Hand-over after the visit to a volunteer group that makes hands for children.

They need a wrist-powered prosthetic left hand for children who have a working wrist and part of a palm but no fingers. Bending the wrist must close the hand, and straightening it must open the hand again. They build about 50 a year, each scaled to its wearer. We design the reference size.

**The wearer**
- Wrist 38 mm wide and 27 thick; forearm 45 wide at 75 mm above the wrist joint.
- Part-palm 44 wide, 26 thick at the heel and 20 at its end, reaching 45 mm beyond the joint.
- Usable stroke: from 30° bent back, 35° toward the palm. The hardest grip puts 3 N m on the wrist.

**What it must do**
- Bring the fingers onto the thumb within that stroke, and close on uneven objects with more than one finger pressing.
- Carry 1 kg by a handle in the curled fingers, or lying on the open ones.
- Survive a 25 N knock that bends any one of the four fingers backward at its tip.

**Limits**
- Fingertips no more than 150 mm from the wrist joint, to look right beside the other hand.
- No more than 90 mm of forearm covered, so that the elbow stays free.
- Under 160 g complete.
- School, playground, rain. Padding wherever it presses hard on the skin.
- The child puts it on with the other hand. A parent adjusts the grip and changes a broken finger at home, with a screwdriver and a small blade.

**Money**
- Materials and bought parts under €30 a hand, and nothing for moulds or tooling, since no two hands are the same size.

**Shop**
- A community workshop: small mill and lathe, laser cutter, sewing machines, resin and filament printers, a vacuum former, hand tools. Outside suppliers do powder printing, sheet metal, casting, moulding, foam conversion and springs.

---

**What 35° of wrist can buy**

The wearer gives 3 N m over 35°, or 0.61 rad. A line that crosses the wrist 18 mm above its axis moves 18 × 0.61 = 11 mm and carries 3000 / 18 = 167 N. I design for 170 N, which is 34 N for each of five digits.

A finger has to use up those 11 mm. At the pinch its knuckle has turned 76° and its middle joint 53°. With cord arms of 5.5 and about 4 mm that takes 7.3 + 3.7 = 11 mm. A line only 10 mm above the wrist would move 6 mm and leave the hand half open.

A 1 kg handle hangs 19 mm from the knuckles: 9.8 × 19 = 186 N mm. The fingers' four runs of cord give 4 × 34 × 5.5 = 750 N mm before losses. I estimate that about 400 remain after friction and return springs.

**Sharing the pull between fingers**

Rigid links from the forearm would give every finger the same angle, so the first finger to touch an uneven object would take all the force. Cords can share it. One cord runs from the index tip to the middle tip, another from ring to little, and each slides round an eye at the forearm, so the two fingers of a pair pull alike. The thumb has its own cord.

A separate adjuster for each digit would need five 5 mm pins at 6.5 mm pitch, 31 mm wide before any side walls. Three fit in a box 23 mm wide on the back of the forearm. Each pin is drawn back by a wood screw through the box's rear wall, with 6.7 mm of take-up at about 1.1 mm a turn. The cord runs round a bollard of 2.1 mm radius in the pin, so it meets no edge.

**Opening again, and closing knuckles first**

Each of the ten joints is opened by a 6.4 mm dental elastic round two hooks. The bands are latex-free, because a child's allergy to latex may show only in use. They may slacken sooner than latex, so their pull has to be measured on all ten joints before release. One size serves all. The tip joint's hooks are longer and stretch the band more, and its cord arm is shorter. By estimate a knuckle starts at 1.1 N of cord and a tip joint at 1.9 N, so the finger reaches round an object before it curls.

**Fingers that survive a knock**

A one-piece finger with flexible hinges would save the pins, but it bends backward as readily as forward. I use pinned joints with hard stops.

A 25 N knock on a long tip acts 52 mm from the knuckle: 1300 N mm. The stop is a shoulder on the phalanx that butts on a bridge across the palm's slot, up to 8.6 mm above the axis. Stop and pin therefore see 1300 / 8.6 = 151 N. Over a 6 mm slot the pin's moment is at most 151 × 6 / 4 = 227 N mm. On the slimmest pin's stout half, about 7 mm³ of section modulus, that is 32 MPa.

This decides the pin's form. Two equal prongs would have to carry the load and also spring. Instead, the slit is off centre: a stout side runs through tongue and far cheek, and a 0.9 mm latch on the unloaded side only keeps the pin in.

**Getting the pins in**

The fingers stand at 14 mm pitch. Index and middle share a knuckle axis 77 mm from the wrist and one 26.3 mm pin. The ring knuckle lies 4 mm back and the little one 11 mm back, so their 13 mm pins go in from the little finger's side. A notch in the little finger's cheeks lets the ring finger's pin be laid in from the front.

**A thumb that arrives on time**

The thumb swings under the palm to meet the index and middle tips. It needs only 60° and 12°, or about 6.6 mm of cord, while the wrist draws 11. Its tensioner pin is left 4 mm of slack, so it starts late and arrives with the fingers. The same screw sets this at home.

**Holding on to the arm**

The five cord runs pull the box toward the hand, and the palm pushes back on two wrist pins with 85 N each. The box slides onto a dovetail from behind, so the pull seats it against a head 18 mm wide and 3 high. On about 25 mm² of contact that is 170 / 25 = 7 MPa. A spring tongue keeps it from slipping back.

Each wrist pin is 6 mm, solid through the gauntlet's ear and 2.3 mm of palm bearing: 85 / (5 × 2.3) = 7 MPa. A domed cap snaps onto its end.

The wearer closes the hand by pressing the heel of the palm on a dished plate under the socket, with 3000 / 35 = 86 N about 35 mm from the wrist. The dish is 12 mm deep. With 3 mm foam above and below, the socket's mouth is 28 mm high. Two 20 mm hook-and-loop straps hold the gauntlet, since a buckle is awkward with one hand. The heel's 86 N acts 46 mm ahead of the gauntlet's front bearing and the rear strap 50 mm behind it, so that strap presses under the forearm with 86 × 46 / 50 = 79 N. That is too much for bare tape on the skin, so both straps are lined with 3 mm foam where they pass under the arm.

**Fifty hands, fifty sizes**

Moulding would need tools for every size. Bought-in nylon powder prints would be tougher and stand more heat, but they would take most of the €30. Filament-printed PLA costs a few euros a hand and needs no tooling, so all the shaped hard pieces are PLA.

PLA prints are weakest between layers, so most pieces are laid to suit their load:
- Phalanges lie on flat undersides and fingertips on flat backs, with layers along the finger.
- Pins lie on a flat, so that shank and latch bend along the beads.
- The gauntlet stands on its hems and the palm plate on its wrist edge, both solid.

Gauntlet and plate could be printed flat and formed in hot water, but that needs a former for each size. They are printed in their final curves.

**Bought parts and cords**

Three 2.5 × 20 wood screws and six 2.2 × 9.5 tapping screws cut their own threads. The rest is ten elastics, strap tape, one crimp sleeve and 0.6 mm fishing line rated 445 N, against 34 N in use. The liners are self-adhesive foam cut from sheet; the seam of the hook tape also runs through those on the straps, so that they don't peel.

**Building and mending**

Tips are pinned to phalanges, then fingers to the palm, ring before little, then the thumb. Elastics go on next. Box, tensioner pins and screws go on the gauntlet, which is set between the palm's ears and pinned. With the wrist 30° back the cords are threaded and tied. Liners, plate and straps follow.

A small blade levers a knuckle pin out through a window in the palm's rim. Tip pins are released from the side. The little finger has to come off before the ring finger's pin can be drawn out. Changing a tip or a phalanx also means retying its cord.

**Check against the brief**

- Wearer's sizes: met. There are 41 mm between the gauntlet's ears for the 38 mm wrist, 49 inside its rear for the 45 mm forearm, and for the 44 × 26 mm palm a socket 49 wide and 28 high at the mouth, which reaches at least 53 beyond the wrist axis against the 45 needed.
- Fingers to thumb in 35°: to be tested. 11 mm drawn against 11 used leaves nothing for stretch in the cords, which the tensioner screws have to take up.
- 3 N m grip: to be tested. The two contact pressures above, 7 MPa each, are low for PLA; bending in the gauntlet's ears, the wrist pins and the palm plate has still to be worked out.
- Uneven objects: met within each pair; the two pairs do not balance each other.
- 1 kg by a handle: to be tested; 186 N mm against an estimated 400.
- 1 kg on open fingers: 2.5 N a finger, a tenth of the knock; to be tested with it.
- 25 N knock: to be tested. The little finger's cheeks are the place to watch, at an estimated 15 MPa across the layers.
- Reach: met, about 134 mm of the 150 allowed.
- Forearm covered: met, 78 mm against 90.
- Mass: estimated at 126 g; to be weighed.
- Padding: met at the palm roof, the heel, the back of the forearm and under the forearm, where both straps are lined; comfort at full grip and strap length are to be tested.
- Rain: to be tested; the foam may dry slowly.
- One-handed fitting and home repair: to be tested with families.
- Cost: not costed. PLA, one elastic size, self-threading screws and no tooling serve it, but a priced parts list has to show under €30 before release.

Trade-offs I accept: bare PLA pads hold only about 0.3 kg by friction on a 50 mm cylinder, and the fingers do not reach round a litre bottle. Heat is not among them: PLA softens near 60 °C, which a car parked in the sun can reach. This stays open. The group has to be asked whether a hand may be left there; if so, the PLA pieces need a filament that stands more heat. When the hand is scaled, pin play and screw holes must keep their own sizes.

design.py (build123d, millimetres) builds the pieces and their assembly, and ends with product, the parts list, where each made piece names the folder of its shop programs. Its other words: bodies: what moves as one, the first standing still; joins: how the copies of a body hold; joints: a tree, each at 0 in the pose drawn; after: joints that move first; holds_by: the pair that keeps a setting, or hand, or load; lifted: off the floor for this move; stops: copies that meet at the end of a range; couples: gears, screws, belts and cables; springs: their two ends; cables: drawn only; order: each copy with the way it comes from, and how far; show: about six seconds of the product at work; stands: false if it is held, hung or bolted down; mounted: what a wall, door or bench holds; in_place: wound, tied or threaded where it sits; carries: the load of its use; yearly: how many are made in a year; spec: the ratings, loads, sizes and flows of such a product; drives: what moves each axis; tools: tool points with their payload. Part 1 of 2:

FILE: design.py
"""+x runs toward the elbow, +y toward the thumb, +z out of the back of the hand."""
import functools
import math
from bisect import bisect
from collections import namedtuple
from itertools import accumulate

from build123d import *


# ---------------------------------------------------------------- axes
RIM_HEIGHT = 44.8            # the palm's rim above the floor
WRIST_Z = 8                  # wrist axis above the rim
EXTENSION = 30               # wrist angle at which the cords come taut
WRIST_TRAVEL = 35            # from there to the pinch, a little past the straight wrist
KNUCKLE_Z = 6                # knuckle and thumb axes above the rim
FINGER_PITCH = 14
KNUCKLE_X = {"index": -77, "middle": -77, "ring": -73, "little": -66}
FINGER_Y = {name: (1.5 - k) * FINGER_PITCH for k, name in enumerate(KNUCKLE_X)}
THUMB_AT = (-32.5, 38)
THUMB_SPLAY = 53             # in plan, from the forearm
THUMB_DROOP = 49             # below the rim's plane, when open
MIDDLE_JOINT = (23, -1.3)    # along and above the knuckle axis
TIP_DROOP = 5
FINGER_RANGE = 80
THUMB_RANGE = 70
FINGER_PINCH = (76, 53)      # knuckle and tip joint when the fingers meet the thumb; the knuckles lead
THUMB_PINCH = (60, 12)

# ---------------------------------------------------------------- fits
PLAY = 0.3                   # on a pin's diameter in its seat, beside a tongue, and behind a barb
PUSH_PLAY = 0.2              # on a wrist pin's diameter in the gauntlet, so that it stands square
RUN_PLAY = 0.4               # on a pin's diameter in the link that turns on it
GAP = 0.4                    # round a part that swings
LEAD_IN = 0.3                # chamfer at the mouth of a bore, fork or lane
FAR = 100                    # through all

# ---------------------------------------------------------------- palm
# x, skew, little-finger side, thumb side, height, fullness
PALM_ROWS = [
    (10, 0, -30.4, 30.4, 27.0, 4.6),
    (0, 0, -30.4, 30.4, 27.1, 4.6),
    (-10, 0, -30.7, 30.9, 27.6, 4.3),
    (-20, 0, -31.7, 31.8, 28.5, 3.9),
    (-30, 2, -32.6, 32.5, 29.6, 3.6),
    (-40, 5, -32.7, 33.0, 30.0, 3.4),
    (-50, 9, -32.0, 31.7, 28.6, 3.3),
    (-59, 12, -30.6, 29.6, 25.2, 3.5),
    (-67, 13, -28.7, 27.7, 20.8, 4.2),
    (-75, 13, -27.4, 27.2, 16.4, 5.0),
    (-84, 13, -27.2, 27.2, 12.5, 5.0),
]
# the room for the wearer's palm
ROOM_ROWS = [
    (12, 0, -24.6, 24.6, 22.1, 4.4),
    (2, 0, -24.6, 24.6, 22.2, 4.4),
    (-8, 0, -24.7, 24.7, 22.5, 4.2),
    (-18, 0, -26.1, 26.1, 23.3, 3.8),
    (-28, 2, -27.2, 27.2, 24.3, 3.5),
    (-38, 5, -27.4, 27.4, 24.9, 3.4),
    (-46, 8, -26.6, 26.6, 24.0, 3.3),
    (-53, 11, -24.6, 24.6, 20.8, 3.3),
    (-58, 13, -20.5, 21.5, 15.0, 3.3),
]
# thumb boss, from inside the wall outward: front corner, rear corner, height, fullness
BOSS_ROWS = [
    ((-46.5, 28.5), (-19.5, 28.5), 19.5, 2.6),
    ((-44.2, 33.5), (-21.6, 32), 19.0, 2.8),
    ((-43.2, 38.4), (-22, 34.5), 18.2, 3.0),
    ((-39, 44), (-22.2, 36.8), 16.8, 3.8),
    ((-33.4, 50.2), (-20.4, 40.4), 14.5, 5.0),
]
BOSS_BLEND = 2.5
BOW_STEPS, BOW_SPANS = 400, 16                   # how finely a section is sampled, and the spans of its spline
SKIRT = 1                    # lofts start this far under the rim and are cut flat
PALM_REAR = -7.5
EAR_R = 8
EAR_IN, EAR_OUT = 25, 30
EAR_ROOT_Z, EAR_SLOPE = 19, 20
NOSE_R = KNUCKLE_Z           # the cheeks beside each knuckle slot
NOSE_SLOPE = 50
CHEEK_OUT = 6.5              # from the finger's middle
LITTLE_CHEEK_OUT = 7
PIN_PASS = 0.2               # the little finger's cheeks are notched for the ring finger's pin, by its size and so much more
SLOT_W = 6
SLOT_REAR, BRIDGE_REAR = -9, -6.3
BRIDGE_UNDER, BRIDGE_TOP = 4.4, 8.6              # it spans from cheek to cheek, and its front face is the knuckle's extension stop
STEM_W, STEM_REAR = 2.2, -11.5
GROOVE_W, GROOVE_DEPTH = 1.4, 2
GROOVE_REAR = {"index": -18.5, "middle": -15.5, "ring": -18.5, "little": -18.5}
THUMB_GROOVE = ((-39.2, 29.8), (-35.2, 24))
# cord tunnels in the roof
TUNNEL_D, TUNNEL_DEPTH, TUNNEL_BEND = 2, 2.5, 8
TUNNEL_COVER = 2.1           # depth of the bends where the roof falls away
TUNNEL_LEAD = 4              # straight on behind a groove
TUNNEL_FAN = ((0.4, 0.45), (0.78, 1))            # share of the way back, share of the way across
THUMB_TUNNEL = ((-27, 17.5), (-17, 14))
THUMB_HOLE_DEPTH = 1.2
EXIT_PITCH, EXIT_FLARE = 7, 0.5
EXIT_Y = {name: (2 - k) * EXIT_PITCH for k, name in enumerate(("thumb", *KNUCKLE_X))}
BACK_HOLE_X, BACK_HOLE_D = -39.7, 2.5
SIDE_HOLE_AT, SIDE_HOLE_D = (-17, 19), 1.6
REAR_EDGE = 0.5              # chamfer round the palm's mouth

# ---------------------------------------------------------------- phalanges and tips
TONGUE_W, TONGUE_EDGE = SLOT_W - 2 * PLAY, 0.4
REAR_TONGUE_R = KNUCKLE_Z
FRONT_TONGUE_R = KNUCKLE_Z + MIDDLE_JOINT[1]
# along the finger, width, height above the knuckle axis
FINGER_BODY = [(4.7, 12.4, 9.0), (12, 11.9, 8.4), (19.3, 10.6, 6.8)]
THUMB_BODY = [(4.7, 15.6, 9.0), (12, 14.8, 8.5), (19.3, 12.8, 6.8)]
BODY_FULLNESS = 4.2
CHANNEL_W = 1.5              # cord channel under the phalanx
REAR_PULLEY_R, FRONT_PULLEY_R = 5.2, 3.6
CHANNEL_ROOF = ((5.5, -4.1), (9, -2.2))        # along the finger, height
# The saddle bridges the channel. Its nose holds the cord within 4.4 of the middle joint's axis as the tip curls, against 5.5 at the knuckle
SADDLE_X, SADDLE_R = (10.2, 18.6), 1.05        # centres and radius of its round ends
SADDLE_Z = SADDLE_R - KNUCKLE_Z
# Hooks for the elastics; seat is the height of the band's underside. At a middle joint their backs meet, as its extension stop.
# At a knuckle they stand back and bear only the band: the phalanx's shoulder butts on the palm's bridge below them
Hook = namedtuple("Hook", "length width foot seat top corner back")
PALM_HOOK = Hook(5.7, 3.8, 7, BRIDGE_TOP, 11, 0.6, GAP / 2)
REAR_HOOK = Hook(6.7, 3.8, 5, BRIDGE_TOP, 11, 0.6, GAP / 2)
FRONT_HOOK = Hook(8.4, 3.3, -3, FRONT_TONGUE_R, 7.1, 1.2, 0)
TIP_HOOK = Hook(8.7, 3.3, 3, FRONT_TONGUE_R, 7.1, 1.2, 0)
SHOULDER_LAND, SHOULDER_FOOT = 2, 7.2          # the shoulder's level top, and the height to which it falls ahead of that
CHIN_Z, CHIN_SLOPE, CHIN_LENGTH = 2.5, 56, 5   # the gusset under the front hook runs smoothly into the tongue
RECESS_FLOOR = 3.8
HOOK_LIP, HOOK_EDGE = 0.9, 0.5
HOOKS_MEET = 7.2             # ahead of the middle joint
MOAT, MOAT_EDGE = 1.1, 0.5   # room round a hook for its elastic, and its bevelled lip
TIP_BACK = 7.1               # the flat on which a tip is printed
FORK_REAR = -3.9
FORK_REACH = 5.1             # of its round ends behind the pin, where they take a knock on the tip
# spine x, spine z, tilt, width, height, fullness
LONG_TIP = [
    (-6, 1.6, 0, 11, 12.6, 8), (0, 1.6, 0, 11, 12.6, 8), (6, 1.6, 0, 11, 12.6, 5.5), (12, 1.8, 1, 11.1, 12.4, 4), (17.5, 1.8, 8, 11.1, 12, 3.5),
    (22.5, 0.4, 25, 10.8, 11, 3), (26.5, -2.2, 38, 10.1, 9.6, 2.6), (29.6, -5, 43, 9.2, 8.6, 2.3),
]
SHORT_TIP = [
    (-6, 1.6, 0, 11, 12.6, 8), (0, 1.6, 0, 11, 12.6, 8), (6, 1.6, 0, 11, 12.6, 5.5), (11.5, 1.8, 1, 11.1, 12.4, 4), (16.5, 1.8, 8, 11.1, 12, 3.5),
    (21.3, 0.5, 25, 10.8, 11, 3), (25, -1.7, 37, 10.1, 9.6, 2.6), (28, -4.2, 42, 9.2, 8.6, 2.3),
]
THUMB_TIP = [
    (-6, 1.6, 0, 13, 12.6, 6), (0, 1.6, 0, 13, 12.6, 6), (6, 1.6, 0, 13, 12.6, 5), (12, 1.8, 1, 13.8, 12.4, 3.8), (17.5, 1.8, 8, 14.7, 12, 3.2),
    (23, 0.4, 22, 14.8, 11, 2.6), (27.5, -2.2, 35, 13.6, 9.6, 2.4), (31, -5, 40, 11.6, 8.4, 2.3),
]
TIP_DOME, DOME_ANGLES = 4.6, (28, 50, 68, 83)
# under the tip, a pocket with the bar to which the cord is tied
TIE_BAR_AT, TIE_BAR_D = (13, -2), 3.4
KNOT_POCKET, KNOT_CORNER, KNOT_ROOF = (8.4, 4.6), 1.5, 1.6

# ---------------------------------------------------------------- snap pins
# shank; its flats under and over the axis, as it lies on the bed (one that clears the shank shapes only the head); head
Stem = namedtuple("Stem", "shank under over head_d head_l")
FINGER_STEM = Stem(5, 2.3, 2.6, 6.4, 1.3)
SLIM_STEM = Stem(5, 2.1, 2.3, 6.4, 1.3)          # leaves the little finger's cheeks their wall
WRIST_STEM = Stem(6, 2.5, 2.5, 8, 1.8)
PIN_NOSE = 0.5
# A latch, from its root to the pin's end; its barb's length and the ramp behind that; then, from the axis, the floor of the slit,
# the latch's back and the ledge; how far the barb reaches over the ledge; its width, and how much thicker it is at the root
Latch = namedtuple("Latch", "length barb ramp floor back ledge catch width taper")
LATCH_T, BARB_LAND = 0.9, 0.5
SLIT_FILLET, BACK_FILLET = 0.25, 1               # at a latch's root
# A finger pin is slit off centre: the stout side runs on through tongue and far cheek and takes the load, and the thin side is
# only a latch, 0.5 clear of its ledge. The ramp behind its barb is steep, so that only a blade levers the pin out
FINGER_LATCH = Latch(9.3, 1.2, 0.2, 0, 1.7, 2.2, 0.65, 2.4, 0.2)
FLANK, FLANK_SLOPE = 0.7, 50                     # the stout side rises so far past the axis on both sides of the latch
BLADE_W = 3                                      # the window through which a knuckle pin is levered out
# stem, length, and where the pin enters a cheek after each slot
Pin = namedtuple("Pin", "stem length cheeks")
TIP_PIN = Pin(FINGER_STEM, 11, [8.5])
THUMB_TIP_PIN = Pin(FINGER_STEM, 13, [9.5])
LONG_PIN = Pin(FINGER_STEM, 26.3, [9.5, 9.5 + FINGER_PITCH])
SHORT_PIN = Pin(SLIM_STEM, 13, [9.5])
THUMB_PIN = Pin(FINGER_STEM, 16, [11])
# A wrist pin is solid through the gauntlet and the palm's bearing, with its rounds fore and aft, where the cords pull
# Its two prongs start beyond the bearing, clear of the palm. They are thin enough to snap in PLA, so a post between them carries the cap
WRIST_PIN_LENGTH = 14
WRIST_LATCH = Latch(7, 0.9, 0, 0.95, 2.35, 2.75, 0.35, 2.6, 0)
EAR_RELIEF_D = 7                                 # in the palm's ear, round the latches
CAP_D, CAP_T, CAP_EDGE, CAP_BORE = 16, 4.3, 3.5, 8.4

# ---------------------------------------------------------------- gauntlet, from the wrist axis along the forearm
GAUNTLET_FRONT, GAUNTLET_LENGTH = 2, 78
SIDE_DEPTH = 14                                  # of the lofts, before the hem is cut
GAUNTLET_WALL, SPINE_WALL, PAD_WALL = 2.4, 3.2, 4.4
BEAD_W, BEAD_H = 2.6, 0.4                        # raised rim along the rear edge
CROWN_Z, CROWN_R, CROWN_ANGLE = 14.2, 31, 25     # the inside of the back
SHOULDER_R = (5.8, 23.5)                         # at the axis and at the rear edge
LEAN = 15                                        # of the sides
HEM_Z, HEM_CORNER, CUFF_EASE = -7.2, 4, 0.7
OPENING_X, OPENING_RAKE, OPENING_CORNER = 6.4, 20, 5
CUFF_EAR_R, CUFF_EAR_T, CUFF_EAR_EDGE = -HEM_Z, 4, 0.5
# the ear's root twists into the leaning side and runs out behind the strap pad's front: x, thickness; and how far it wraps the shoulder
EAR_ROOT, EAR_ROOT_WRAP = [(14, 3.8), (22, 3.4), (34, 2)], 22
CUFF_EAR_OUT = EAR_IN - GAP
CUFF_EAR_IN = CUFF_EAR_OUT - CUFF_EAR_T
PAD_FRONT, PAD_UP, PAD_EDGE = 16, 5.6, 1.2
STRAP_X = (31, 61)
STRAP_SLOT = (23, 2.8)                           # round-ended, for 20 mm tape
SPINE_Z = CROWN_Z + SPINE_WALL
RAIL_NECK, RAIL_W, RAIL_H = 9, 11.4, 2           # dovetail under the box
RAIL_TAIL = 6.5
HEAD_LENGTH, HEAD_W, HEAD_H = 7.5, 18, 3         # the rail's head lies under the three pins and takes the cords' pull
HEAD_CORNER, HEAD_ROOT = 5, 0.4                  # in plan, and the bevel round the root of its stop face
RAMP_H, RAMP_TOP = 0.9, 6.6
CATCH_LENGTH, CATCH_W, CATCH_T, CATCH_BARB, CATCH_SLIT = 22, 4.4, 1.6, 0.9, 0.6   # spring tongue behind the box
CATCH_LEAD, CATCH_LAND = 3, 0.3                  # its ramp and its crest
SLIDE_PLAY = 0.2

# ---------------------------------------------------------------- tensioner
BOX_FRONT, BOX_LENGTH, BOX_W = 28, 29.6, 23
BOX_REAR = BOX_FRONT + BOX_LENGTH
BOX_WAIST, BOX_ABOVE, BOX_BELOW, BOX_FULLNESS = 21.4, 6.6, 5.4, 3.6
BOX_WALL = 2.4               # twelve whole layers
LANE_PITCH, LANE_Z = 6.5, 23.3
BAR_SIDE, BAR_LENGTH = 5, 30
BAR_FRONT = 18.5
EYE, EYE_CORNER = 2.6, 0.6
BOLLARD_AT, BOLLARD_R = 1.5, 2.1                 # the eye curves round this, so that the cord slides on no edge
THUMB_SLACK = 4              # the thumb's pin lies this far back, and its screw stands out as far
# countersunk wood screws 2.5 x 20, with their clearance and pilot holes
SCREW_D, SCREW_LENGTH, SCREW_CLEAR, SCREW_PILOT, PILOT_DEPTH = 2.5, 20, 2.8, 2.1, 18
SCREW_PITCH = 0.45 * SCREW_D
SCREW_PROUD = (2 * SCREW_D - SCREW_CLEAR) / 2    # the cone bears on the hole's rim
TAKE_UP = BOX_REAR - BOX_WALL - BAR_FRONT - BAR_LENGTH

# ---------------------------------------------------------------- mesh, straps, liners, cords
MESH_T, MESH_CORNER, MESH_EDGE = 4, 3, 1
MESH_REAR = -8.5
MESH_OUTLINE = [(MESH_REAR, -30.4), (-34, -32.7), (-52.5, -30.6), (-55, -20), (-62, -6), (-67.5, 8), (-67.5, 22), (-56, 31.2), (-45, 32.4), (-22, 31.8), (MESH_REAR, 30.6)]
MESH_NOTCH = (-12.5, 18)     # clears the closing thumb
# The dish takes the heel of the hand: between the liners the socket's mouth is 28 high, like the wrist in the gauntlet
DISH_DEPTH, DISH_TILT, DISH_FLAT, DISH_R = 12, 14, 4, 27
MESH_SLOT, MESH_PITCH, MESH_GRID, MESH_MIDDLE = (4.5, 2), 9, (4, 4), (-32, 0)      # unbroken bands run across between the rows
MESH_SCREWS = [(-14, -28.2), (-31, -29.8), (-48, -27.9), (-64, 14), (-52, 28.2), (-14, 28.2)]
MESH_PEGS, PEG_D, PEG_H = [(-21, -29), (-21, 29)], 3.2, 1
# pan-head screws for plastics, 2.2 x 9.5
MESH_SCREW_D, MESH_SCREW_LENGTH, MESH_SCREW_HEAD, MESH_SCREW_CLEAR, MESH_PILOT, MESH_PILOT_DEPTH = 2.2, 9.5, (4.2, 1.8), 2.6, 1.8, 7.2
STRAP_W, STRAP_T = 20, 1
STRAP_SAG = (17, 32)         # under the axis, at the wrist and at the rear edge
STRAP_ENDS, STRAP_LIFT = 8, 7        # degrees: from the middle to each end, and over which an end lifts off toward its slot
LINER_T = 3
MESH_LINER_LENGTH, MESH_LINER_WRAP = 40, (48, 18)
CUFF_LINER_X, CUFF_LINER_FLAT, CUFF_LINER_R = (11, 75), 4, 24.5
CUFF_LINER_WRAP = (35, 58)   # degrees to each side, at the front and at the rear
PALM_LINER_LENGTH, PALM_LINER_FLAT, PALM_LINER_R, PALM_LINER_WRAP = 27, 22, 15, 55
PALM_LINER_AT, PALM_LINER_TILT = (-9, 22.5), 4.8
BAND = 0.9                   # section of a stretched elastic
CORD_D = 0.6
SLEEVE_D, SLEEVE_BORE, SLEEVE_LENGTH, SLEEVE_AHEAD, SLEEVE_YAW, SLEEVE_DIP = 2.2, 1.4, 5.5, 4.2, 12, 8


def sin(degrees):
    return math.sin(math.radians(degrees))


def cos(degrees):
    return math.cos(math.radians(degrees))


def tan(degrees):
    return math.tan(math.radians(degrees))


# Each digit's frame: origin on its axis, +x toward the tip, +z to the back; it closes about +y.
THUMB_LEVEL = Pos(*THUMB_AT, KNUCKLE_Z) * Rot(0, 0, THUMB_SPLAY)
ROOTS = {name: Pos(x, FINGER_Y[name], KNUCKLE_Z) * Rot(0, 0, 180) for name, x in KNUCKLE_X.items()} | {"thumb": THUMB_LEVEL * Rot(0, THUMB_DROOP, 0)}
TIP_ON_PHALANX = Pos(MIDDLE_JOINT[0], 0, MIDDLE_JOINT[1]) * Rot(0, TIP_DROOP, 0)
DISH_AT = Pos(MESH_REAR, 0, -DISH_DEPTH) * Rot(0, DISH_TILT + 180, 0)      # on the dish's floor at its mouth, +x toward the fingers, +z outward
# A pin's frame: origin on the outside of its head, +x along it, +y to its latch. The latch lies where no tongue bears:
# uppermost in a knuckle, whose cord lifts the tongue, and lowest in a tip. A wrist pin's flats lie above and below.
UPRIGHT = Rot(90, 0, 0)
TO_LEFT, TO_RIGHT = (Rot(0, 0, turn) * UPRIGHT for turn in (90, -90))
LONG_PIN_AT = ROOTS["index"] * Pos(0, -CHEEK_OUT, 0) * TO_LEFT
SHORT_PINS_AT = [ROOTS[name] * Pos(0, CHEEK_OUT, 0) * TO_RIGHT for name in ("ring", "little")]
THUMB_PIN_AT = ROOTS["thumb"] * Pos(0, THUMB_PIN.length / 2, 0) * TO_RIGHT
WRIST_PINS_AT = [Pos(0, side * CUFF_EAR_IN, 0) * Rot(0, 0, side * 90) for side in (1, -1)]


def tip_pin_at(size):
    return Pos(0, -size.length / 2, 0) * TO_LEFT * Rot(180, 0, 0)


def at(place, x=0, y=0, z=0):
    return (place * Pos(x, y, z)).position


def way(place, x=0, y=0, z=0):
    return (at(place, x, y, z) - place.position).normalized()


# ================================================================ sculpted bodies
def bow(half, high, fullness):
    """Half a superellipse across x = 0, from +y to -y: fullness 2 is an ellipse, 6 nearly square."""
    def bulge(value):
        return math.copysign(abs(round(value, 9)) ** (2 / fullness), value)

    fine = [Vector(0, half * bulge(cos(a)), high * bulge(sin(a))) for a in (180 * k / BOW_STEPS for k in range(BOW_STEPS + 1))]
    run = [0, *accumulate((b - a).length for a, b in zip(fine, fine[1:]))]
    span = run[-1] / BOW_SPANS
    spots = [(bisect(run, span * k) - 1, span * k) for k in range(1, BOW_SPANS)]
    points = [fine[0], *(fine[i] + (fine[i + 1] - fine[i]) * ((s - run[i]) / (run[i + 1] - run[i])) for i, s in spots), fine[-1]]
    ends = [Vector(0, 0, math.copysign(span, sign * high)) for sign in (1, -1)]
    return Edge.make_spline(points, ends, parameters=list(range(BOW_SPANS + 1)), scale=False)


def section(place, width, above, below, fullness):
    """A closed section across x; with nothing below, it is an arch on a flat foot."""
    foot = bow(width / 2, -below, fullness) if below else Edge.make_line((0, width / 2, 0), (0, -width / 2, 0))
    return Face(Wire([bow(width / 2, above, fullness), foot])).moved(place)


def palm_loft(rows, skirt):
    with BuildPart() as body:
        loft([section(Pos(x, 0, -skirt) * Rot(0, 0, skew) * Pos(0, (y0 + y1) / 2, 0), (y1 - y0) / cos(skew), high + skirt, 0, n) for x, skew, y0, y1, high, n in rows])
    return body.part


@functools.cache
def palm_skin():
    return palm_loft(PALM_ROWS, SKIRT)


def thumb_boss():
    with BuildPart() as boss:
        loft([section(Pos((xa + xb) / 2, (ya + yb) / 2, -SKIRT / 2) * Rot(0, 0, math.degrees(math.atan2(xb - xa, ya - yb))), math.hypot(xb - xa, yb - ya), high + SKIRT / 2, 0, n)
              for (xa, ya), (xb, yb), high, n in BOSS_ROWS])
        with Locations(THUMB_LEVEL * Rot(0, THUMB_DROOP, 0)):
            add(nose_waste(4 * THUMB_PIN.length, THUMB_DROOP), mode=Mode.SUBTRACT)
    return boss.part


def under_skin(x, y, depth=TUNNEL_DEPTH):
    """The point so deep under the back of the hand."""
    point, normal = palm_skin().find_intersection_points(Axis((x, y, FAR), (0, 0, -1)))[0]
    return point - normal * depth


@functools.cache
def tunnel(digit):
    """The middle line of a cord's way through the palm, from the knuckle slot to the rear face."""
    exit_y = EXIT_Y[digit]
    if digit == "thumb":
        hole, mouth = THUMB_GROOVE
        points = [at(THUMB_LEVEL, -REAR_PULLEY_R, 0, -1), under_skin(*hole, THUMB_HOLE_DEPTH), under_skin(*mouth, GROOVE_DEPTH), *(under_skin(*bend) for bend in THUMB_TUNNEL)]
    else:
        x, y = KNUCKLE_X[digit], FINGER_Y[digit]
        mouth = x - GROOVE_REAR[digit]
        points = [at(ROOTS[digit], SLOT_REAR + 2, 0, BRIDGE_UNDER - 2), under_skin(x - STEM_REAR - 1, y, GROOVE_DEPTH), under_skin(mouth + TUNNEL_LEAD, y, TUNNEL_COVER)]
        points += [under_skin(mouth + (PALM_REAR - mouth) * f, y + (exit_y - y) * g, TUNNEL_COVER) for f, g in TUNNEL_FAN]
    with BuildLine() as line:
        FilletPolyline(*points, under_skin(PALM_REAR + 2, exit_y), radius=TUNNEL_BEND)
    return line.wire()


def cord_way(digit):
    """The tunnel, and the open groove through which the cord is threaded."""
    path = tunnel(digit)
    if digit == "thumb":
        ends = THUMB_GROOVE
    else:
        ends = [(KNUCKLE_X[digit] - s, FINGER_Y[digit]) for s in (STEM_REAR + 1.5, GROOVE_REAR[digit] + GROOVE_W / 2)]
    a, b = (under_skin(*end, GROOVE_DEPTH) for end in ends)
    out = sum((under_skin(*end, 0) - under_skin(*end, 1) for end in ends), Vector())
    along = (b - a).normalized()
    with BuildPart() as passage:
        with BuildSketch(Plane(path @ 0, z_dir=path % 0)):
            Circle(TUNNEL_D / 2)
        sweep(path=path)
        # flared mouth, over which the cord slides
        mouth = path @ 1 - (path % 1) * (((path @ 1).X - PALM_REAR) / (path % 1).X + 2 * EXIT_FLARE)
        with Locations(Plane(mouth, z_dir=path % 1)):
            Cone(TUNNEL_D / 2 - EXIT_FLARE, TUNNEL_D / 2 + 2 * EXIT_FLARE, 3 * EXIT_FLARE, align=(Align.CENTER, Align.CENTER, Align.MIN))
        with BuildSketch(Plane((a + b) / 2, x_dir=along, z_dir=out - along * out.dot(along))):
            SlotCenterToCenter((b - a).length, GROOVE_W)
        extrude(amount=2 * TUNNEL_DEPTH)
    return passage.part


# ================================================================ features that the joints share
def nose_waste(width, droop=0):
    """What is cut off ahead of a knuckle: it leaves round cheeks that run into the rim."""
    high = Vector(NOSE_R * sin(NOSE_SLOPE), NOSE_R * cos(NOSE_SLOPE))
    low = Vector(NOSE_R * sin(droop), -NOSE_R * cos(droop))
    top = high + Vector(-cos(NOSE_SLOPE), sin(NOSE_SLOPE)) * (4 * NOSE_R)
    under = low * 1.5
    with BuildPart() as waste:
        with BuildSketch(Plane.XZ):
            with BuildLine():
                RadiusArc(high, low, NOSE_R)
                Polyline(low, under, (3 * NOSE_R, under.Y), (3 * NOSE_R, top.Y), top, high)
            make_face()
        extrude(amount=width / 2, both=True)
    return waste.part


def hook_outline(length, width, corner):
    with BuildSketch() as outline:
        Rectangle(length, width, align=(Align.MIN, Align.CENTER))
        fillet(outline.vertices().group_by(Axis.X)[0], corner)
        with Locations((length, 0)):
            Rectangle(width, 2 * width, mode=Mode.SUBTRACT)
        with Locations((length - width / 2, 0)):
            Circle(width / 2)
    return outline.face()


def hook(size):
    """A hook for an elastic, along +x from the plane in which the joint's stop faces meet."""
    length, width, foot, seat, top, corner, back = size
    levels = ((foot, HOOK_LIP), (seat + BAND, HOOK_LIP), (seat + BAND + HOOK_LIP, 0), (top, 0))
    with BuildPart() as post:
        loft([hook_outline(length - back - short, width, corner).moved(Pos(back, 0, z)) for z, short in levels], ruled=True)
        chamfer(post.faces().sort_by(Axis.Z)[-1].edges(), HOOK_EDGE)
    return post.part


def moat(size, floor, lip=None):
    """The room round a hook; lip is the height of the face in which it opens with a bevel."""
    length, width = size[:2]
    levels = [(floor, 0)] + ([(lip - MOAT_EDGE, 0), (lip + GAP, MOAT_EDGE + GAP), (floor + 2 * NOSE_R, MOAT_EDGE + GAP)] if lip else [(floor + 2 * NOSE_R, 0)])
    with BuildPart() as room:
        for z, wider in levels:
            with BuildSketch(Plane.XY.offset(z)):
                with Locations((MOAT / 2, 0)):
                    SlotOverall(2 * (length + wider) + MOAT, width + 2 * (MOAT + wider))
                split(bisect_by=Plane.YZ.offset(-width))
        loft(ruled=True)
    return room.part


def eye(d, length):
    """A bore along y, about the origin, with a lead-in at both mouths."""
    half = [(0, length / 2 + LEAD_IN), (d / 2 + 2 * LEAD_IN, length / 2 + LEAD_IN), (d / 2, length / 2 - LEAD_IN)]
    with BuildPart() as bore:
        with BuildSketch():
            Polygon(*((r, -y) for r, y in half), *half[::-1], align=None)
        revolve(axis=Axis.Y)
    return bore.part


def fork_mouth(width, reach):
    """The lead-in between two round cheeks that reach so far along +x."""
    half = [(reach - 2 * LEAD_IN, width / 2 - LEAD_IN / 2), (reach + LEAD_IN / 2, width / 2 + 2 * LEAD_IN)]
    with BuildPart() as mouth:
        with BuildSketch():
            Polygon(*((x, -y) for x, y in half), *half[::-1], align=None)
        extrude(amount=reach / 2, both=True)
    return mouth.part


def funnel(d):
    """The lead-in of a hole that runs along +z from the origin."""
    return Solid.make_cone(d / 2 + 2 * LEAD_IN, d / 2 - LEAD_IN, 3 * LEAD_IN, Plane.XY.offset(-LEAD_IN))


def flatted(d, stem, play=0):
    """A circle between the stem's two flats, all with so much play."""
    with BuildSketch() as outline:
        Circle((d + play) / 2)
        with Locations((0, (stem.over - stem.under) / 2)):
            Rectangle(FAR, stem.under + stem.over + play, mode=Mode.INTERSECT)
    return outline.sketch


def pin_bore(stem, length, play=PLAY):
    """A pin's bore along +x, with the pocket whose flats keep its head from turning, and a lead-in to each."""
    wide = play + 2 * LEAD_IN
    with BuildPart() as bore:
        for x, more in ((-2, wide), (0, wide), (LEAD_IN, play), (stem.head_l, play)):
            with BuildSketch(Plane.YZ.offset(x)):
                add(flatted(stem.head_d, stem, more))
        loft(ruled=True)
        with BuildPart():
            with BuildSketch(Plane.YZ.offset(stem.head_l)):
                Circle((stem.shank + play) / 2)
            extrude(amount=length - stem.head_l)
            with Locations(Plane.YZ.offset(stem.head_l)):
                add(funnel(stem.shank + play))
            with BuildSketch(Plane.YZ.offset(stem.head_l)):
                add(flatted(stem.head_d, stem, play))
            extrude(amount=length, mode=Mode.INTERSECT)
    return bore.part


def pin_seat(size, droop=None):
    """A finger pin's seat. In the far cheek a gable bears the pin's two flanks; the latch lies free in a slot above that, whose top is its ledge.
    droop: of the digit, where the seat is blind and has a window down to the rim."""
    stem, length, cheeks = size
    latch, r = FINGER_LATCH, stem.shank / 2
    end, step, slot_w = length + (2 if droop is None else PLAY), length - latch.barb - PLAY, latch.width + 2 * PLAY
    under, over = (min(flat, math.sqrt(r * r - FLANK * FLANK)) + PLAY / 2 for flat in (stem.under, stem.over))
    with BuildPart() as seat:
        add(pin_bore(stem, cheeks[-1]))
        with BuildSketch(Plane.YZ.offset(cheeks[-1])):
            add(flatted(stem.shank, stem, PLAY))
            # the gable's two slopes pass the flanks' corners at 45 degrees
            reach = FLANK + stem.shank
            Polygon((-stem.shank, -under - reach), (latch.ledge, latch.ledge - FLANK - under), (latch.ledge, FLANK + over - latch.ledge), (-stem.shank, over + reach), align=None, mode=Mode.INTERSECT)
            RectangleRounded(latch.ledge, slot_w, GAP, align=(Align.MIN, Align.CENTER))
        extrude(amount=end - cheeks[-1])
        # a lead-in to each cheek; the ledge is left whole, since the barb has its own lead-in
        for x in cheeks:
            with BuildPart():
                with Locations(Plane.YZ.offset(x)):
                    add(funnel(stem.shank + PLAY))
                if x == cheeks[-1]:
                    split(bisect_by=Plane.XZ.offset(-latch.back))
        # room for the barb, which lies as clear as the latch's back
        with BuildSketch(Plane.YZ.offset(step)):
            RectangleRounded(2 * latch.ledge + latch.catch - latch.back, slot_w, GAP, align=(Align.MIN, Align.CENTER))
        extrude(amount=end - step)
        if droop is not None:
            with BuildSketch(Plane.YZ.offset(length - PIN_NOSE - PLAY)):
                with Locations(Rot(0, 0, droop)):
                    Rectangle(KNUCKLE_Z + SKIRT, BLADE_W, align=(Align.MAX, Align.CENTER))
            extrude(amount=PIN_NOSE + 2 * PLAY)
    return seat.part


def knuckle_slot():
    """A finger's slot, with the T-shaped opening behind its bridge."""
    with BuildPart() as slot:
        with BuildSketch(Plane.XZ):
            Circle(REAR_TONGUE_R + GAP)
            Polygon((SLOT_REAR, -2 * NOSE_R), (2 * NOSE_R, -2 * NOSE_R), (2 * NOSE_R, 3 * NOSE_R), (SLOT_REAR, 3 * NOSE_R), align=None)
            with BuildSketch(Plane.XZ, mode=Mode.PRIVATE) as bridge:
                Polygon((BRIDGE_REAR, BRIDGE_UNDER), (0, BRIDGE_UNDER), (0, BRIDGE_TOP), (BRIDGE_REAR, BRIDGE_TOP), align=None)
                Circle(REAR_TONGUE_R + GAP, mode=Mode.SUBTRACT)
            add(bridge.sketch_local, mode=Mode.SUBTRACT)
        extrude(amount=SLOT_W / 2, both=True)
        with BuildSketch(Plane.XZ):
            Polygon((SLOT_REAR + 1, 0), (SLOT_REAR + 1, 3 * NOSE_R), (STEM_REAR, 3 * NOSE_R), (STEM_REAR, PALM_HOOK.top), align=None)
        extrude(amount=STEM_W / 2, both=True)
        add(fork_mouth(SLOT_W, NOSE_R))
    return slot.part


def thumb_slot():
    """The thumb's slot in its level frame: deep enough for the tongue at the end of its range."""
    r, fold = REAR_TONGUE_R + GAP, THUMB_DROOP + THUMB_RANGE
    touch = Vector(-r * sin(fold), -r * cos(fold))
    with BuildPart() as slot:
        with BuildSketch(Plane.XZ):
            Circle(r)
            Polygon(touch, touch + Vector(cos(fold), -sin(fold)) * (2 * r), (3 * r, -2 * r), (3 * r * sin(THUMB_DROOP), 3 * r * cos(THUMB_DROOP)), (0, 0), align=None)
        extrude(amount=SLOT_W / 2, both=True)
        with Locations(Rot(0, THUMB_DROOP, 0)):
            add(fork_mouth(SLOT_W, NOSE_R))
    return slot.part


def wrist_bearing():
    """The bore of a palm's ear in its pin's frame: a lead-in, the bearing, and the relief round the latches."""
    mouth, journal_end = EAR_IN - CUFF_EAR_IN, WRIST_PIN_LENGTH - WRIST_LATCH.length
    r, relief = (WRIST_STEM.shank + RUN_PLAY) / 2, EAR_RELIEF_D / 2
    with BuildPart() as bore:
        with BuildSketch():
            Polygon((mouth - LEAD_IN, 0), (WRIST_PIN_LENGTH, 0), (WRIST_PIN_LENGTH, relief), (journal_end + relief - r, relief), (journal_end, r),
                    (mouth + LEAD_IN, r), (mouth - LEAD_IN, r + 2 * LEAD_IN), align=None)
        revolve(axis=Axis.X)
    return bore.part


# ================================================================ palm
@functools.cache
def make_palm():
    with BuildPart() as palm:
        add(palm_skin())
        add(thumb_boss())
        fillet(palm.edges(Select.NEW).sort_by(SortBy.LENGTH)[-1], BOSS_BLEND)
        # knuckle line, in three steps
        for name, left, right in (("middle", -FAR / 2, FINGER_PITCH / 2), ("ring", -FINGER_PITCH / 2, CHEEK_OUT), ("little", CHEEK_OUT - FINGER_PITCH, FAR / 2)):
            with Locations(ROOTS[name] * Pos(0, (left + right) / 2, 0)):
                add(nose_waste(right - left), mode=Mode.SUBTRACT)
        for name, out in (("index", CHEEK_OUT), ("little", LITTLE_CHEEK_OUT)):
            with Locations(ROOTS[name] * UPRIGHT):
                Cylinder(NOSE_R, 2 * out)
        # the notch in which the ring finger's pin is lined up; beyond it the outer cheek keeps a full rim
        with Locations(ROOTS["ring"] * Pos(-SLIM_STEM.over - PIN_PASS, CHEEK_OUT, 0)):
            Box(NOSE_R, SHORT_PIN.length + PIN_PASS, 3 * NOSE_R, align=(Align.MIN, Align.MIN, Align.CENTER), mode=Mode.SUBTRACT)
        add(palm_loft(ROOM_ROWS, 2 * SKIRT), mode=Mode.SUBTRACT)
        split(bisect_by=Plane.XY)
        # wrist ears
        with BuildSketch(Plane.XZ):
            with Locations((PALM_REAR, -SKIRT)):
                Rectangle(FAR, FAR, align=Align.MIN)
            with BuildLine():
                Polyline((0, 0), (PALM_REAR, 0), (PALM_REAR, EAR_ROOT_Z))
                shoulder = (EAR_R * sin(EAR_SLOPE), WRIST_Z + EAR_R * cos(EAR_SLOPE))
                Line((PALM_REAR, EAR_ROOT_Z), shoulder)
                ThreePointArc(shoulder, (EAR_R, WRIST_Z), (0, 0))
            make_face(mode=Mode.SUBTRACT)
        extrude(amount=FAR, both=True, mode=Mode.SUBTRACT)
        with Locations((PALM_REAR, 0, 0)):
            Box(FAR, 2 * EAR_IN, FAR, align=(Align.MIN, Align.CENTER, Align.CENTER), mode=Mode.SUBTRACT)
        chamfer([edge for edge in palm.edges().filter_by_position(Axis.X, PALM_REAR - 0.01, PALM_REAR + 0.01) if edge.length > EAR_OUT], REAR_EDGE)
        with Locations((0, 0, WRIST_Z)):
            add(fork_mouth(2 * EAR_IN, EAR_R), mode=Mode.SUBTRACT)
        for side in (1, -1):
            with Locations(Pos(0, side * (EAR_OUT + CAP_T / 2), WRIST_Z) * UPRIGHT):
                Cylinder(CAP_D / 2 + GAP, CAP_T, mode=Mode.SUBTRACT)
        # each ear's bearing ends where the pin's solid journal does
        with Locations(*(Pos(0, 0, WRIST_Z) * place for place in WRIST_PINS_AT)):
            add(wrist_bearing(), mode=Mode.SUBTRACT)
        # slots, hooks and pin seats
        with Locations(*(ROOTS[name] for name in KNUCKLE_X)):
            add(knuckle_slot(), mode=Mode.SUBTRACT)
        with Locations(THUMB_LEVEL):
            add(thumb_slot(), mode=Mode.SUBTRACT)
        with Locations(ROOTS["thumb"] * Rot(0, 0, 180)):
            add(moat(PALM_HOOK, BRIDGE_TOP), mode=Mode.SUBTRACT)
        with Locations(*(root * Rot(0, 0, 180) for root in ROOTS.values())):
            add(hook(PALM_HOOK))
        for place, size, droop in ((LONG_PIN_AT, LONG_PIN, 0), *((p, SHORT_PIN, 0) for p in SHORT_PINS_AT), (THUMB_PIN_AT, THUMB_PIN, THUMB_DROOP)):
            with Locations(place):
                add(pin_seat(size, droop), mode=Mode.SUBTRACT)
        # cord tunnels
        for digit in ROOTS:
            add(cord_way(digit), mode=Mode.SUBTRACT)
        # holes in the back and the sides
        with Locations((BACK_HOLE_X, 0, 0)):
            Cylinder(BACK_HOLE_D / 2, FAR, mode=Mode.SUBTRACT)
        with Locations(Pos(under_skin(BACK_HOLE_X, 0, 0)) * Rot(180, 0, 0)):
            add(funnel(BACK_HOLE_D), mode=Mode.SUBTRACT)
        with Locations(Pos(SIDE_HOLE_AT[0], 0, SIDE_HOLE_AT[1]) * UPRIGHT):
            Cylinder(SIDE_HOLE_D / 2, FAR, mode=Mode.SUBTRACT)
        # pilots for the mesh's screws and sockets for its pegs
        with Locations(*MESH_SCREWS):
            Cylinder(MESH_PILOT / 2, 2 * MESH_PILOT_DEPTH, mode=Mode.SUBTRACT)
            add(funnel(MESH_PILOT), mode=Mode.SUBTRACT)
        with Locations(*MESH_PEGS):
            add(peg(SLIDE_PLAY), mode=Mode.SUBTRACT)
    return palm.part


def peg(play=0):
    """A cone that centres the mesh on the rim."""
    return Solid.make_cone(PEG_D / 2 + play, PEG_D / 2 - PEG_H, PEG_H + play)


def dish(out):
    """All that lies within the mesh's dish, or so far outside its inner face."""
    with BuildPart() as trough:
        with BuildSketch(Plane.YZ):
            with Locations((0, -DISH_R)):
                SlotCenterToCenter(DISH_FLAT, 2 * (DISH_R + out))
        extrude(amount=FAR, both=True)
    return trough.part.moved(DISH_AT)


def make_palm_mesh():
    """Slotted, dished plate under the palm; origin as the palm's."""
    with BuildPart() as mesh:
        with BuildSketch():
            Polygon(*MESH_OUTLINE[::-1], align=None)
            fillet(vertices().filter_by(lambda corner: corner.X < MESH_REAR - 1), MESH_CORNER)
            with Locations(Pos(*THUMB_AT) * Rot(0, 0, THUMB_SPLAY) * Pos(MESH_NOTCH[0] + FAR / 2, 0)):
                RectangleRounded(FAR, MESH_NOTCH[1], MESH_CORNER, mode=Mode.SUBTRACT)
        extrude(amount=-2 * DISH_DEPTH)
        with BuildPart(mode=Mode.INTERSECT):
            Box(2 * FAR, FAR, 2 * MESH_T)
            add(dish(MESH_T))
        add(dish(0), mode=Mode.SUBTRACT)
        # the edges at the wearer's wrist
        chamfer(mesh.faces().filter_by(Plane.YZ).sort_by(Axis.X)[-1].edges(), MESH_EDGE)
        with BuildSketch():
            spots = GridLocations(MESH_PITCH, MESH_PITCH, *MESH_GRID).local_locations
            with Locations(*(Pos(*MESH_MIDDLE) * spot * Rot(0, 0, 90 * sum(divmod(k, MESH_GRID[1]))) for k, spot in enumerate(spots))):
                SlotOverall(*MESH_SLOT)
            with Locations(*MESH_SCREWS):
                Circle(MESH_SCREW_CLEAR / 2)
        extrude(amount=-2 * DISH_DEPTH, mode=Mode.SUBTRACT)
        with Locations(*MESH_PEGS):
            add(peg())
    return mesh.part


# ================================================================ digits
def front_hook():
    """The hook that reaches out over the middle joint, on its gusset; origin on that joint's axis."""
    with BuildPart() as reach:
        with Locations(Pos(HOOKS_MEET, 0, 0) * Rot(0, 0, 180)):
            add(hook(FRONT_HOOK))
        split(bisect_by=Plane((HOOKS_MEET, 0, CHIN_Z), z_dir=(-sin(CHIN_SLOPE), 0, cos(CHIN_SLOPE))))
    return reach.part


def tongues():
    """The web that runs through a phalanx and ends in its two tongues; its chamfers lead them into their forks."""
    jx, jz = MIDDLE_JOINT
    with BuildPart() as web:
        with BuildSketch(Plane.XZ):
            Circle(REAR_TONGUE_R)
            Rectangle(jx / 2, 2 * REAR_TONGUE_R, align=(Align.MIN, Align.CENTER))
            with Locations((jx, jz)):
                Circle(FRONT_TONGUE_R)
                Rectangle(jx / 2, 2 * FRONT_TONGUE_R, align=(Align.MAX, Align.CENTER))
            # a nose under the front hook
            chin = Vector(HOOKS_MEET - GAP, CHIN_Z - GAP * tan(CHIN_SLOPE))
            with Locations(Pos(jx, jz) * Rot(0, 0, -TIP_DROOP)):
                Polygon((0, 0), chin - Vector(cos(CHIN_SLOPE), sin(CHIN_SLOPE)) * CHIN_LENGTH, chin, (0, FRONT_TONGUE_R), align=None)
        extrude(amount=TONGUE_W / 2, both=True)
        chamfer(web.faces().filter_by(Axis.Y).edges(), TONGUE_EDGE)
    return web.part


def phalanx(rows, fold, curl):
    """Origin on the knuckle axis. fold: the angle below the rim's plane at which its rear face meets the palm; curl: the tip joint's range."""
    jx, jz = MIDDLE_JOINT
    with BuildPart() as link:
        loft([section(Pos(x, 0, -KNUCKLE_Z - SKIRT), width, high + KNUCKLE_Z + SKIRT, 0, BODY_FULLNESS) for x, width, high in rows])
        split(bisect_by=Plane.XY.offset(-KNUCKLE_Z))
        # room for the palm's cheeks and the tip's fork; the flats below are the flexion stops
        with BuildSketch(Plane.XZ):
            Circle(NOSE_R + GAP)
            with Locations(Rot(0, 0, fold)):
                Rectangle(FAR, 2 * NOSE_R, align=(Align.MAX, Align.CENTER))
            with Locations((jx, jz)):
                Circle(FORK_REACH + GAP)
            with Locations(Pos(jx, jz) * Rot(0, 0, -TIP_DROOP - curl)):
                Rectangle(FAR, 2 * FRONT_TONGUE_R, align=(Align.MIN, Align.CENTER))
        extrude(amount=FAR, both=True, mode=Mode.SUBTRACT)
        add(tongues())
        add(moat(REAR_HOOK, SHOULDER_FOOT, lip=rows[0][2]), mode=Mode.SUBTRACT)
        # the shoulder that butts on the palm's bridge, as wide as the tongue
        with BuildSketch(Plane.XZ):
            Polygon((0, 0), (REAR_HOOK.length, 0), (REAR_HOOK.length, SHOULDER_FOOT), (2 * SHOULDER_LAND, SHOULDER_FOOT), (SHOULDER_LAND, BRIDGE_TOP), (0, BRIDGE_TOP), align=None)
        extrude(amount=TONGUE_W / 2, both=True)
        # hooks
        add(hook(REAR_HOOK))
        with Locations(TIP_ON_PHALANX):
            add(front_hook())
        # cord channel: a pulley groove round each tongue and a saddle between them
        with BuildSketch(Plane.XZ):
            low, high = CHANNEL_ROOF
            Polygon((-2 * NOSE_R, -2 * NOSE_R), (2 * jx, -2 * NOSE_R), (2 * jx, low[1]), (jx, low[1]), (jx, high[1]), high, low, (0, low[1]), (0, BRIDGE_UNDER), (-2 * NOSE_R, BRIDGE_UNDER), align=None)
            Circle(REAR_PULLEY_R, mode=Mode.SUBTRACT)
            with Locations((jx, jz)):
                Circle(FRONT_PULLEY_R, mode=Mode.SUBTRACT)
            with Locations((sum(SADDLE_X) / 2, SADDLE_Z)):
                SlotCenterToCenter(SADDLE_X[1] - SADDLE_X[0], 2 * SADDLE_R, mode=Mode.SUBTRACT)
        extrude(amount=CHANNEL_W / 2, both=True, mode=Mode.SUBTRACT)
        with Locations((0, 0, 0), (jx, 0, jz)):
            add(eye(FINGER_STEM.shank + RUN_PLAY, TONGUE_W), mode=Mode.SUBTRACT)
    return link.part


def make_finger_phalanx():
    return phalanx(FINGER_BODY, FINGER_RANGE, FINGER_RANGE)


def make_thumb_phalanx():
    return phalanx(THUMB_BODY, THUMB_DROOP + THUMB_RANGE, THUMB_RANGE)


def tip(rows, pin):
    """Origin on the middle joint's axis."""
    x, z, tilt, width, high, n = rows[-1]
    end = Pos(x, 0, z) * Rot(0, tilt, 0)
    sections = [section(Pos(x, 0, z) * Rot(0, tilt, 0), width, high / 2, high / 2, n) for x, z, tilt, width, high, n in rows]
    sections += [section(end * Pos(TIP_DOME * sin(a), 0, 0), width * cos(a), high / 2 * cos(a), high / 2 * cos(a), n - (n - 2) * sin(a)) for a in DOME_ANGLES]
    with BuildPart() as link:
        loft(sections)
        split(bisect_by=Plane.XY.offset(TIP_BACK), keep=Keep.BOTTOM)
        # the fork: round ends, and the slot for the tongue
        with BuildSketch(Plane.XZ):
            Rectangle(FAR, FAR, align=(Align.MAX, Align.CENTER))
            Ellipse(FORK_REACH, FRONT_TONGUE_R, mode=Mode.SUBTRACT)
            Polygon((0, 0), (0, 2 * TIP_BACK), (FORK_REAR - TIP_BACK * tan(TIP_DROOP), 2 * TIP_BACK), (FORK_REAR + TIP_BACK * tan(TIP_DROOP), 0), align=None, mode=Mode.SUBTRACT)
        extrude(amount=FAR, both=True, mode=Mode.SUBTRACT)
        with BuildSketch(Plane.XZ):
            with Locations((FRONT_TONGUE_R + GAP, 0)):
                Rectangle(FAR, FAR, align=(Align.MAX, Align.CENTER))
            chin = CHIN_Z - GAP / cos(CHIN_SLOPE)
            Polygon((0, chin - HOOKS_MEET * tan(CHIN_SLOPE)), (HOOKS_MEET, chin), (HOOKS_MEET, 2 * TIP_BACK), (0, 2 * TIP_BACK), align=None)
        extrude(amount=SLOT_W / 2, both=True, mode=Mode.SUBTRACT)
        with Locations(Rot(0, 0, 180)):
            add(fork_mouth(SLOT_W, FORK_REACH), mode=Mode.SUBTRACT)
        # recess, and the hook for the elastic
        with Locations((HOOKS_MEET, 0, 0)):
            add(moat(TIP_HOOK, RECESS_FLOOR, lip=TIP_BACK), mode=Mode.SUBTRACT)
            add(hook(TIP_HOOK))
        # cord channel, knot pocket and tie bar
        with BuildSketch(Plane.XY.offset(KNOT_ROOF)):
            with Locations((TIE_BAR_AT[0], 0)):
                RectangleRounded(*KNOT_POCKET, KNOT_CORNER)
        extrude(amount=-2 * NOSE_R, mode=Mode.SUBTRACT)
        with BuildSketch(Plane.XY.offset(TIE_BAR_AT[1])):
            Rectangle(TIE_BAR_AT[0], CHANNEL_W, align=(Align.MIN, Align.CENTER))
        extrude(amount=-NOSE_R, mode=Mode.SUBTRACT)
        with Locations(Pos(TIE_BAR_AT[0], 0, TIE_BAR_AT[1]) * UPRIGHT):
            Cylinder(TIE_BAR_D / 2, SLOT_W)
        with Locations(tip_pin_at(pin)):
            add(pin_seat(pin), mode=Mode.SUBTRACT)
    return link.part


def make_long_fingertip():
    return tip(LONG_TIP, TIP_PIN)


def make_short_fingertip():
    return tip(SHORT_TIP, TIP_PIN)


def make_thumb_tip():
    return tip(THUMB_TIP, THUMB_TIP_PIN)


# ================================================================ pins and caps
def headed_pin(stem, length):
    """Along +x, lying on a flat: an oblong head and a round shank with a chamfered nose."""
    with BuildPart() as pin:
        with BuildSketch(Plane.YZ):
            Circle(stem.shank / 2)
        extrude(amount=length)
        chamfer(pin.edges().sort_by(Axis.X)[-1], PIN_NOSE)
        with BuildSketch(Plane.YZ):
            Circle(stem.head_d / 2)
        extrude(amount=stem.head_l)
        with Locations((0, 0, (stem.over - stem.under) / 2)):
            Box(FAR, FAR, stem.under + stem.over, mode=Mode.INTERSECT)
    return pin.part


def latch_arm(latch, end):
    """The arm of a latch on the +y side of a pin that ends at end, with a fillet on both sides of its root."""
    root, tip_x, inner = end - latch.length, end - latch.barb, latch.back - LATCH_T
    heel, nape = (root, inner - latch.taper), (root - SLIT_FILLET, latch.back)
    with BuildPart() as arm:
        with BuildSketch():
            top = latch.back + 2 * BACK_FILLET
            Polygon((root - GAP, 0), (root, 0), heel, (tip_x, inner), (tip_x, latch.back), nape, (nape[0], top), (root - GAP, top), align=None)
            for corner, radius in ((heel, SLIT_FILLET), (nape, BACK_FILLET)):
                fillet(vertices().sort_by_distance((*corner, 0))[0], radius)
        extrude(amount=latch.width / 2, both=True)
    return arm.part


def latch_barb(latch, end):
    """Its barb: a lead-in, a land and the catching face, rounded to pass the bores."""
    face, inner, crest = end - latch.barb, latch.back - LATCH_T, latch.ledge + latch.catch
    with BuildPart() as barb:
        with BuildSketch():
            Polygon((face, inner), (end, inner + PLAY / 2), (end, latch.ledge - PLAY / 2), (face + BARB_LAND, crest + 0.01), (face, crest + 0.01), (face - latch.ramp, latch.back), align=None)
        extrude(amount=latch.width / 2, both=True)
        with Locations((0, latch.catch)):
            Cylinder(latch.ledge, FAR, rotation=(0, 90, 0), mode=Mode.INTERSECT)
    return barb.part

def snap_pin(size):
    stem, length, _ = size
    latch = FINGER_LATCH
    with BuildPart() as pin:
        Box(length, stem.head_d + 1, stem.head_d + 1, align=(Align.MIN, Align.CENTER, Align.CENTER))
        # the channel into which the latch springs, between the two flanks
        with BuildPart(mode=Mode.SUBTRACT) as channel:
            with BuildSketch(Plane.YZ.offset(length)):
                floor_z = (latch.width + PLAY) / 2
                half = [(latch.floor, floor_z), (FLANK, floor_z + (FLANK - latch.floor) / tan(FLANK_SLOPE)), (FLANK, stem.shank), (stem.shank, stem.shank)]
                Polygon(*((y, -z) for y, z in half), *half[::-1], align=None)
            extrude(amount=-latch.length)
            fillet(channel.edges().group_by(Axis.X)[0], SLIT_FILLET)
        add(latch_arm(latch, length))
        add(headed_pin(stem, length), mode=Mode.INTERSECT)
        add(latch_barb(latch, length))
    return pin.part


def make_fingertip_pin():
    return snap_pin(TIP_PIN)


def make_thumb_tip_pin():
    return snap_pin(THUMB_TIP_PIN)


def make_long_knuckle_pin():
    return snap_pin(LONG_PIN)


def make_short_knuckle_pin():
    return snap_pin(SHORT_PIN)


def make_thumb_knuckle_pin():
    return snap_pin(THUMB_PIN)


def make_wrist_pin():
    stem, length, latch = WRIST_STEM, WRIST_PIN_LENGTH, WRIST_LATCH
    both_sides = (Rot(0, 0, 0), Rot(180, 0, 0))
    with BuildPart() as pin:
        # the solid journal, and the post beyond it
        with BuildSketch():
            Rectangle(length, stem.head_d + 1, align=(Align.MIN, Align.CENTER))
            with Locations((length - latch.length, latch.floor)):
                RectangleRounded(FAR, FAR, SLIT_FILLET, align=Align.MIN, mode=Mode.SUBTRACT)
            split(bisect_by=Plane.XZ, keep=Keep.BOTTOM)
            mirror(about=Plane.XZ)
        extrude(amount=stem.shank, both=True)
        with Locations(*both_sides):
            add(latch_arm(latch, length))
        add(headed_pin(stem, length), mode=Mode.INTERSECT)
        with Locations(*both_sides):
            add(latch_barb(latch, length))
    return pin.part


CAP_SEAT = EAR_OUT + PLAY - CUFF_EAR_IN      # from the pin's head


def make_wrist_cap():
    with BuildPart() as cap:
        Cylinder(CAP_D / 2, CAP_T, align=(Align.CENTER, Align.CENTER, Align.MIN))
        fillet(cap.edges().sort_by(Axis.Z)[-1], CAP_EDGE)
        with Locations((0, 0, CAP_T)):
            CounterBoreHole(WRIST_LATCH.ledge, CAP_BORE / 2, CAP_SEAT + CAP_T - WRIST_PIN_LENGTH + WRIST_LATCH.barb + PLAY)
        chamfer(cap.edges().group_by(Axis.Z)[0], PLAY)
    return cap.part


# ================================================================ gauntlet
def shoulder_r(x):
    return SHOULDER_R[0] + (SHOULDER_R[1] - SHOULDER_R[0]) * x / GAUNTLET_LENGTH


def cuff_point(x, out, angle):
    """(y, z) on the gauntlet's back or shoulder where it slopes by angle, so far outside its inner face."""
    r = shoulder_r(x) if angle > CROWN_ANGLE else CROWN_R
    centre = Vector(0, CROWN_Z - CROWN_R) + Vector(sin(CROWN_ANGLE), cos(CROWN_ANGLE)) * (CROWN_R - r)
    return centre + Vector(sin(angle), cos(angle)) * (r + out)


def side_point(x, out, down):
    """(y, z) on the gauntlet's flat side, so far down from the strap slots and outside its inner face."""
    top, slope = cuff_point(x, 0, 90 - LEAN), Vector(sin(LEAN), -cos(LEAN))
    return top + slope * (top.Y / cos(LEAN) + down) + Vector(cos(LEAN), sin(LEAN)) * out


def beside(x, out, z):
    """(y, z) on the gauntlet's flat side at height z, so far outside its inner face."""
    return side_point(x, out, (out * sin(LEAN) - z) / cos(LEAN))


def flip(point):
    return Vector(-point.X, point.Y)


def cuff_body(*rows):
    """All that lies within the gauntlet; each row is x and how far the body lies outside the inner face there."""
    with BuildPart() as body:
        for x, out in rows:
            crown, shoulder, hem = cuff_point(x, out, CROWN_ANGLE), cuff_point(x, out, 90 - LEAN), side_point(x, out, SIDE_DEPTH - out)
            middle = cuff_point(x, out, (CROWN_ANGLE + 90 - LEAN) / 2)
            with BuildSketch(Plane.YZ.offset(x)):
                with BuildLine():
                    ThreePointArc(flip(crown), cuff_point(x, out, 0), crown)
                    ThreePointArc(crown, middle, shoulder)
                    Polyline(shoulder, hem, flip(hem), flip(shoulder))
                    ThreePointArc(flip(shoulder), flip(middle), flip(crown))
                make_face()
        loft(ruled=True)
    return body.part


def spine(*rows):
    """The thicker band along the back; each row is x and its thickness there."""
    with BuildPart() as band:
        for x, out in rows:
            edge, foot = cuff_point(0, out, CROWN_ANGLE), cuff_point(0, 1, CROWN_ANGLE) + Vector(1, -0.5)
            with BuildSketch(Plane.YZ.offset(x)):
                with BuildLine():
                    ThreePointArc(flip(edge), (0, CROWN_Z + out), edge)
                    Polyline(edge, foot, flip(foot), flip(edge))
                make_face()
        loft(ruled=True)
    return band.part


def side_plane(out):
    """The little-finger side of the gauntlet: x along the strap slots, y up the side, z outward."""
    a, b, c = (Vector(x, -p.X, p.Y) for x, down in ((0, 0), (GAUNTLET_LENGTH, 0), (0, -1)) for p in [side_point(x, out, down)])
    return Plane(a, x_dir=b - a, z_dir=(b - a).cross(c - a))


def dovetail(play):
    with BuildSketch() as profile:
        foot, flare = SPINE_Z - 1, (RAIL_W - RAIL_NECK) / 2
        Polygon(*[(s * (RAIL_NECK / 2 + w + play), z) for s in (1, -1) for w, z in ((0, foot), (0, SPINE_Z + PLAY), (flare, SPINE_Z + RAIL_H - PLAY), (flare, SPINE_Z + RAIL_H + play))[::s]], align=None)
    return profile.sketch


def strap_pad():
    with BuildPart() as pad:
        with BuildSketch(side_plane(PAD_WALL)):
            with Locations((PAD_FRONT, PAD_UP)):
                RectangleRounded(GAUNTLET_LENGTH + PAD_EDGE - PAD_FRONT, FAR / 4, HEM_CORNER, align=(Align.MIN, Align.MAX))
        extrude(amount=-2 * PAD_WALL)
        fillet(pad.faces().sort_by(Axis(side_plane(0).origin, side_plane(0).z_dir))[-1].edges(), PAD_EDGE)
    return pad.part


def cuff_ear():
    """A round ear, and the root that carries its load into the side."""
    start, corner = CUFF_EAR_R - 1, Vector(CUFF_EAR_OUT - CUFF_EAR_EDGE, CUFF_EAR_R - CUFF_EAR_EDGE)
    rows = [(start, Vector(CUFF_EAR_OUT, HEM_Z - 1), [corner + Vector(sin(a), cos(a)) * CUFF_EAR_EDGE for a in (90, 45, 0)], Vector(CUFF_EAR_IN - CUFF_EAR_T, CUFF_EAR_R))]
    rows += [(x, beside(x, wall, HEM_Z - 1), [cuff_point(x, wall, 90 - LEAN - f * EAR_ROOT_WRAP) for f in (0, 0.5, 1)], cuff_point(x, GAUNTLET_WALL - GAP, CROWN_ANGLE)) for x, wall in EAR_ROOT]
    with BuildPart() as ear:
        with BuildSketch(Plane.XZ.offset(-CUFF_EAR_OUT)):
            with Locations((-CUFF_EAR_R, 0)):
                SlotOverall(FAR, 2 * CUFF_EAR_R, align=(Align.MIN, Align.CENTER))
        extrude(amount=2 * CUFF_EAR_T)
        fillet(ear.faces().sort_by(Axis.Y)[-1].edges(), CUFF_EAR_EDGE)
        split(bisect_by=Plane.YZ.offset(start), keep=Keep.BOTTOM)
        for x, hem, shoulder, top in rows:
            with BuildSketch(Plane.YZ.offset(x)):
                with BuildLine():
                    Polyline(top, (top.X, hem.Y), hem, shoulder[0])
                    bend = ThreePointArc(*shoulder)
                    Bezier(bend @ 1, bend @ 1 + (bend % 1) * ((top - bend @ 1).length / 3), top)
                make_face()
        loft()
    return ear.part
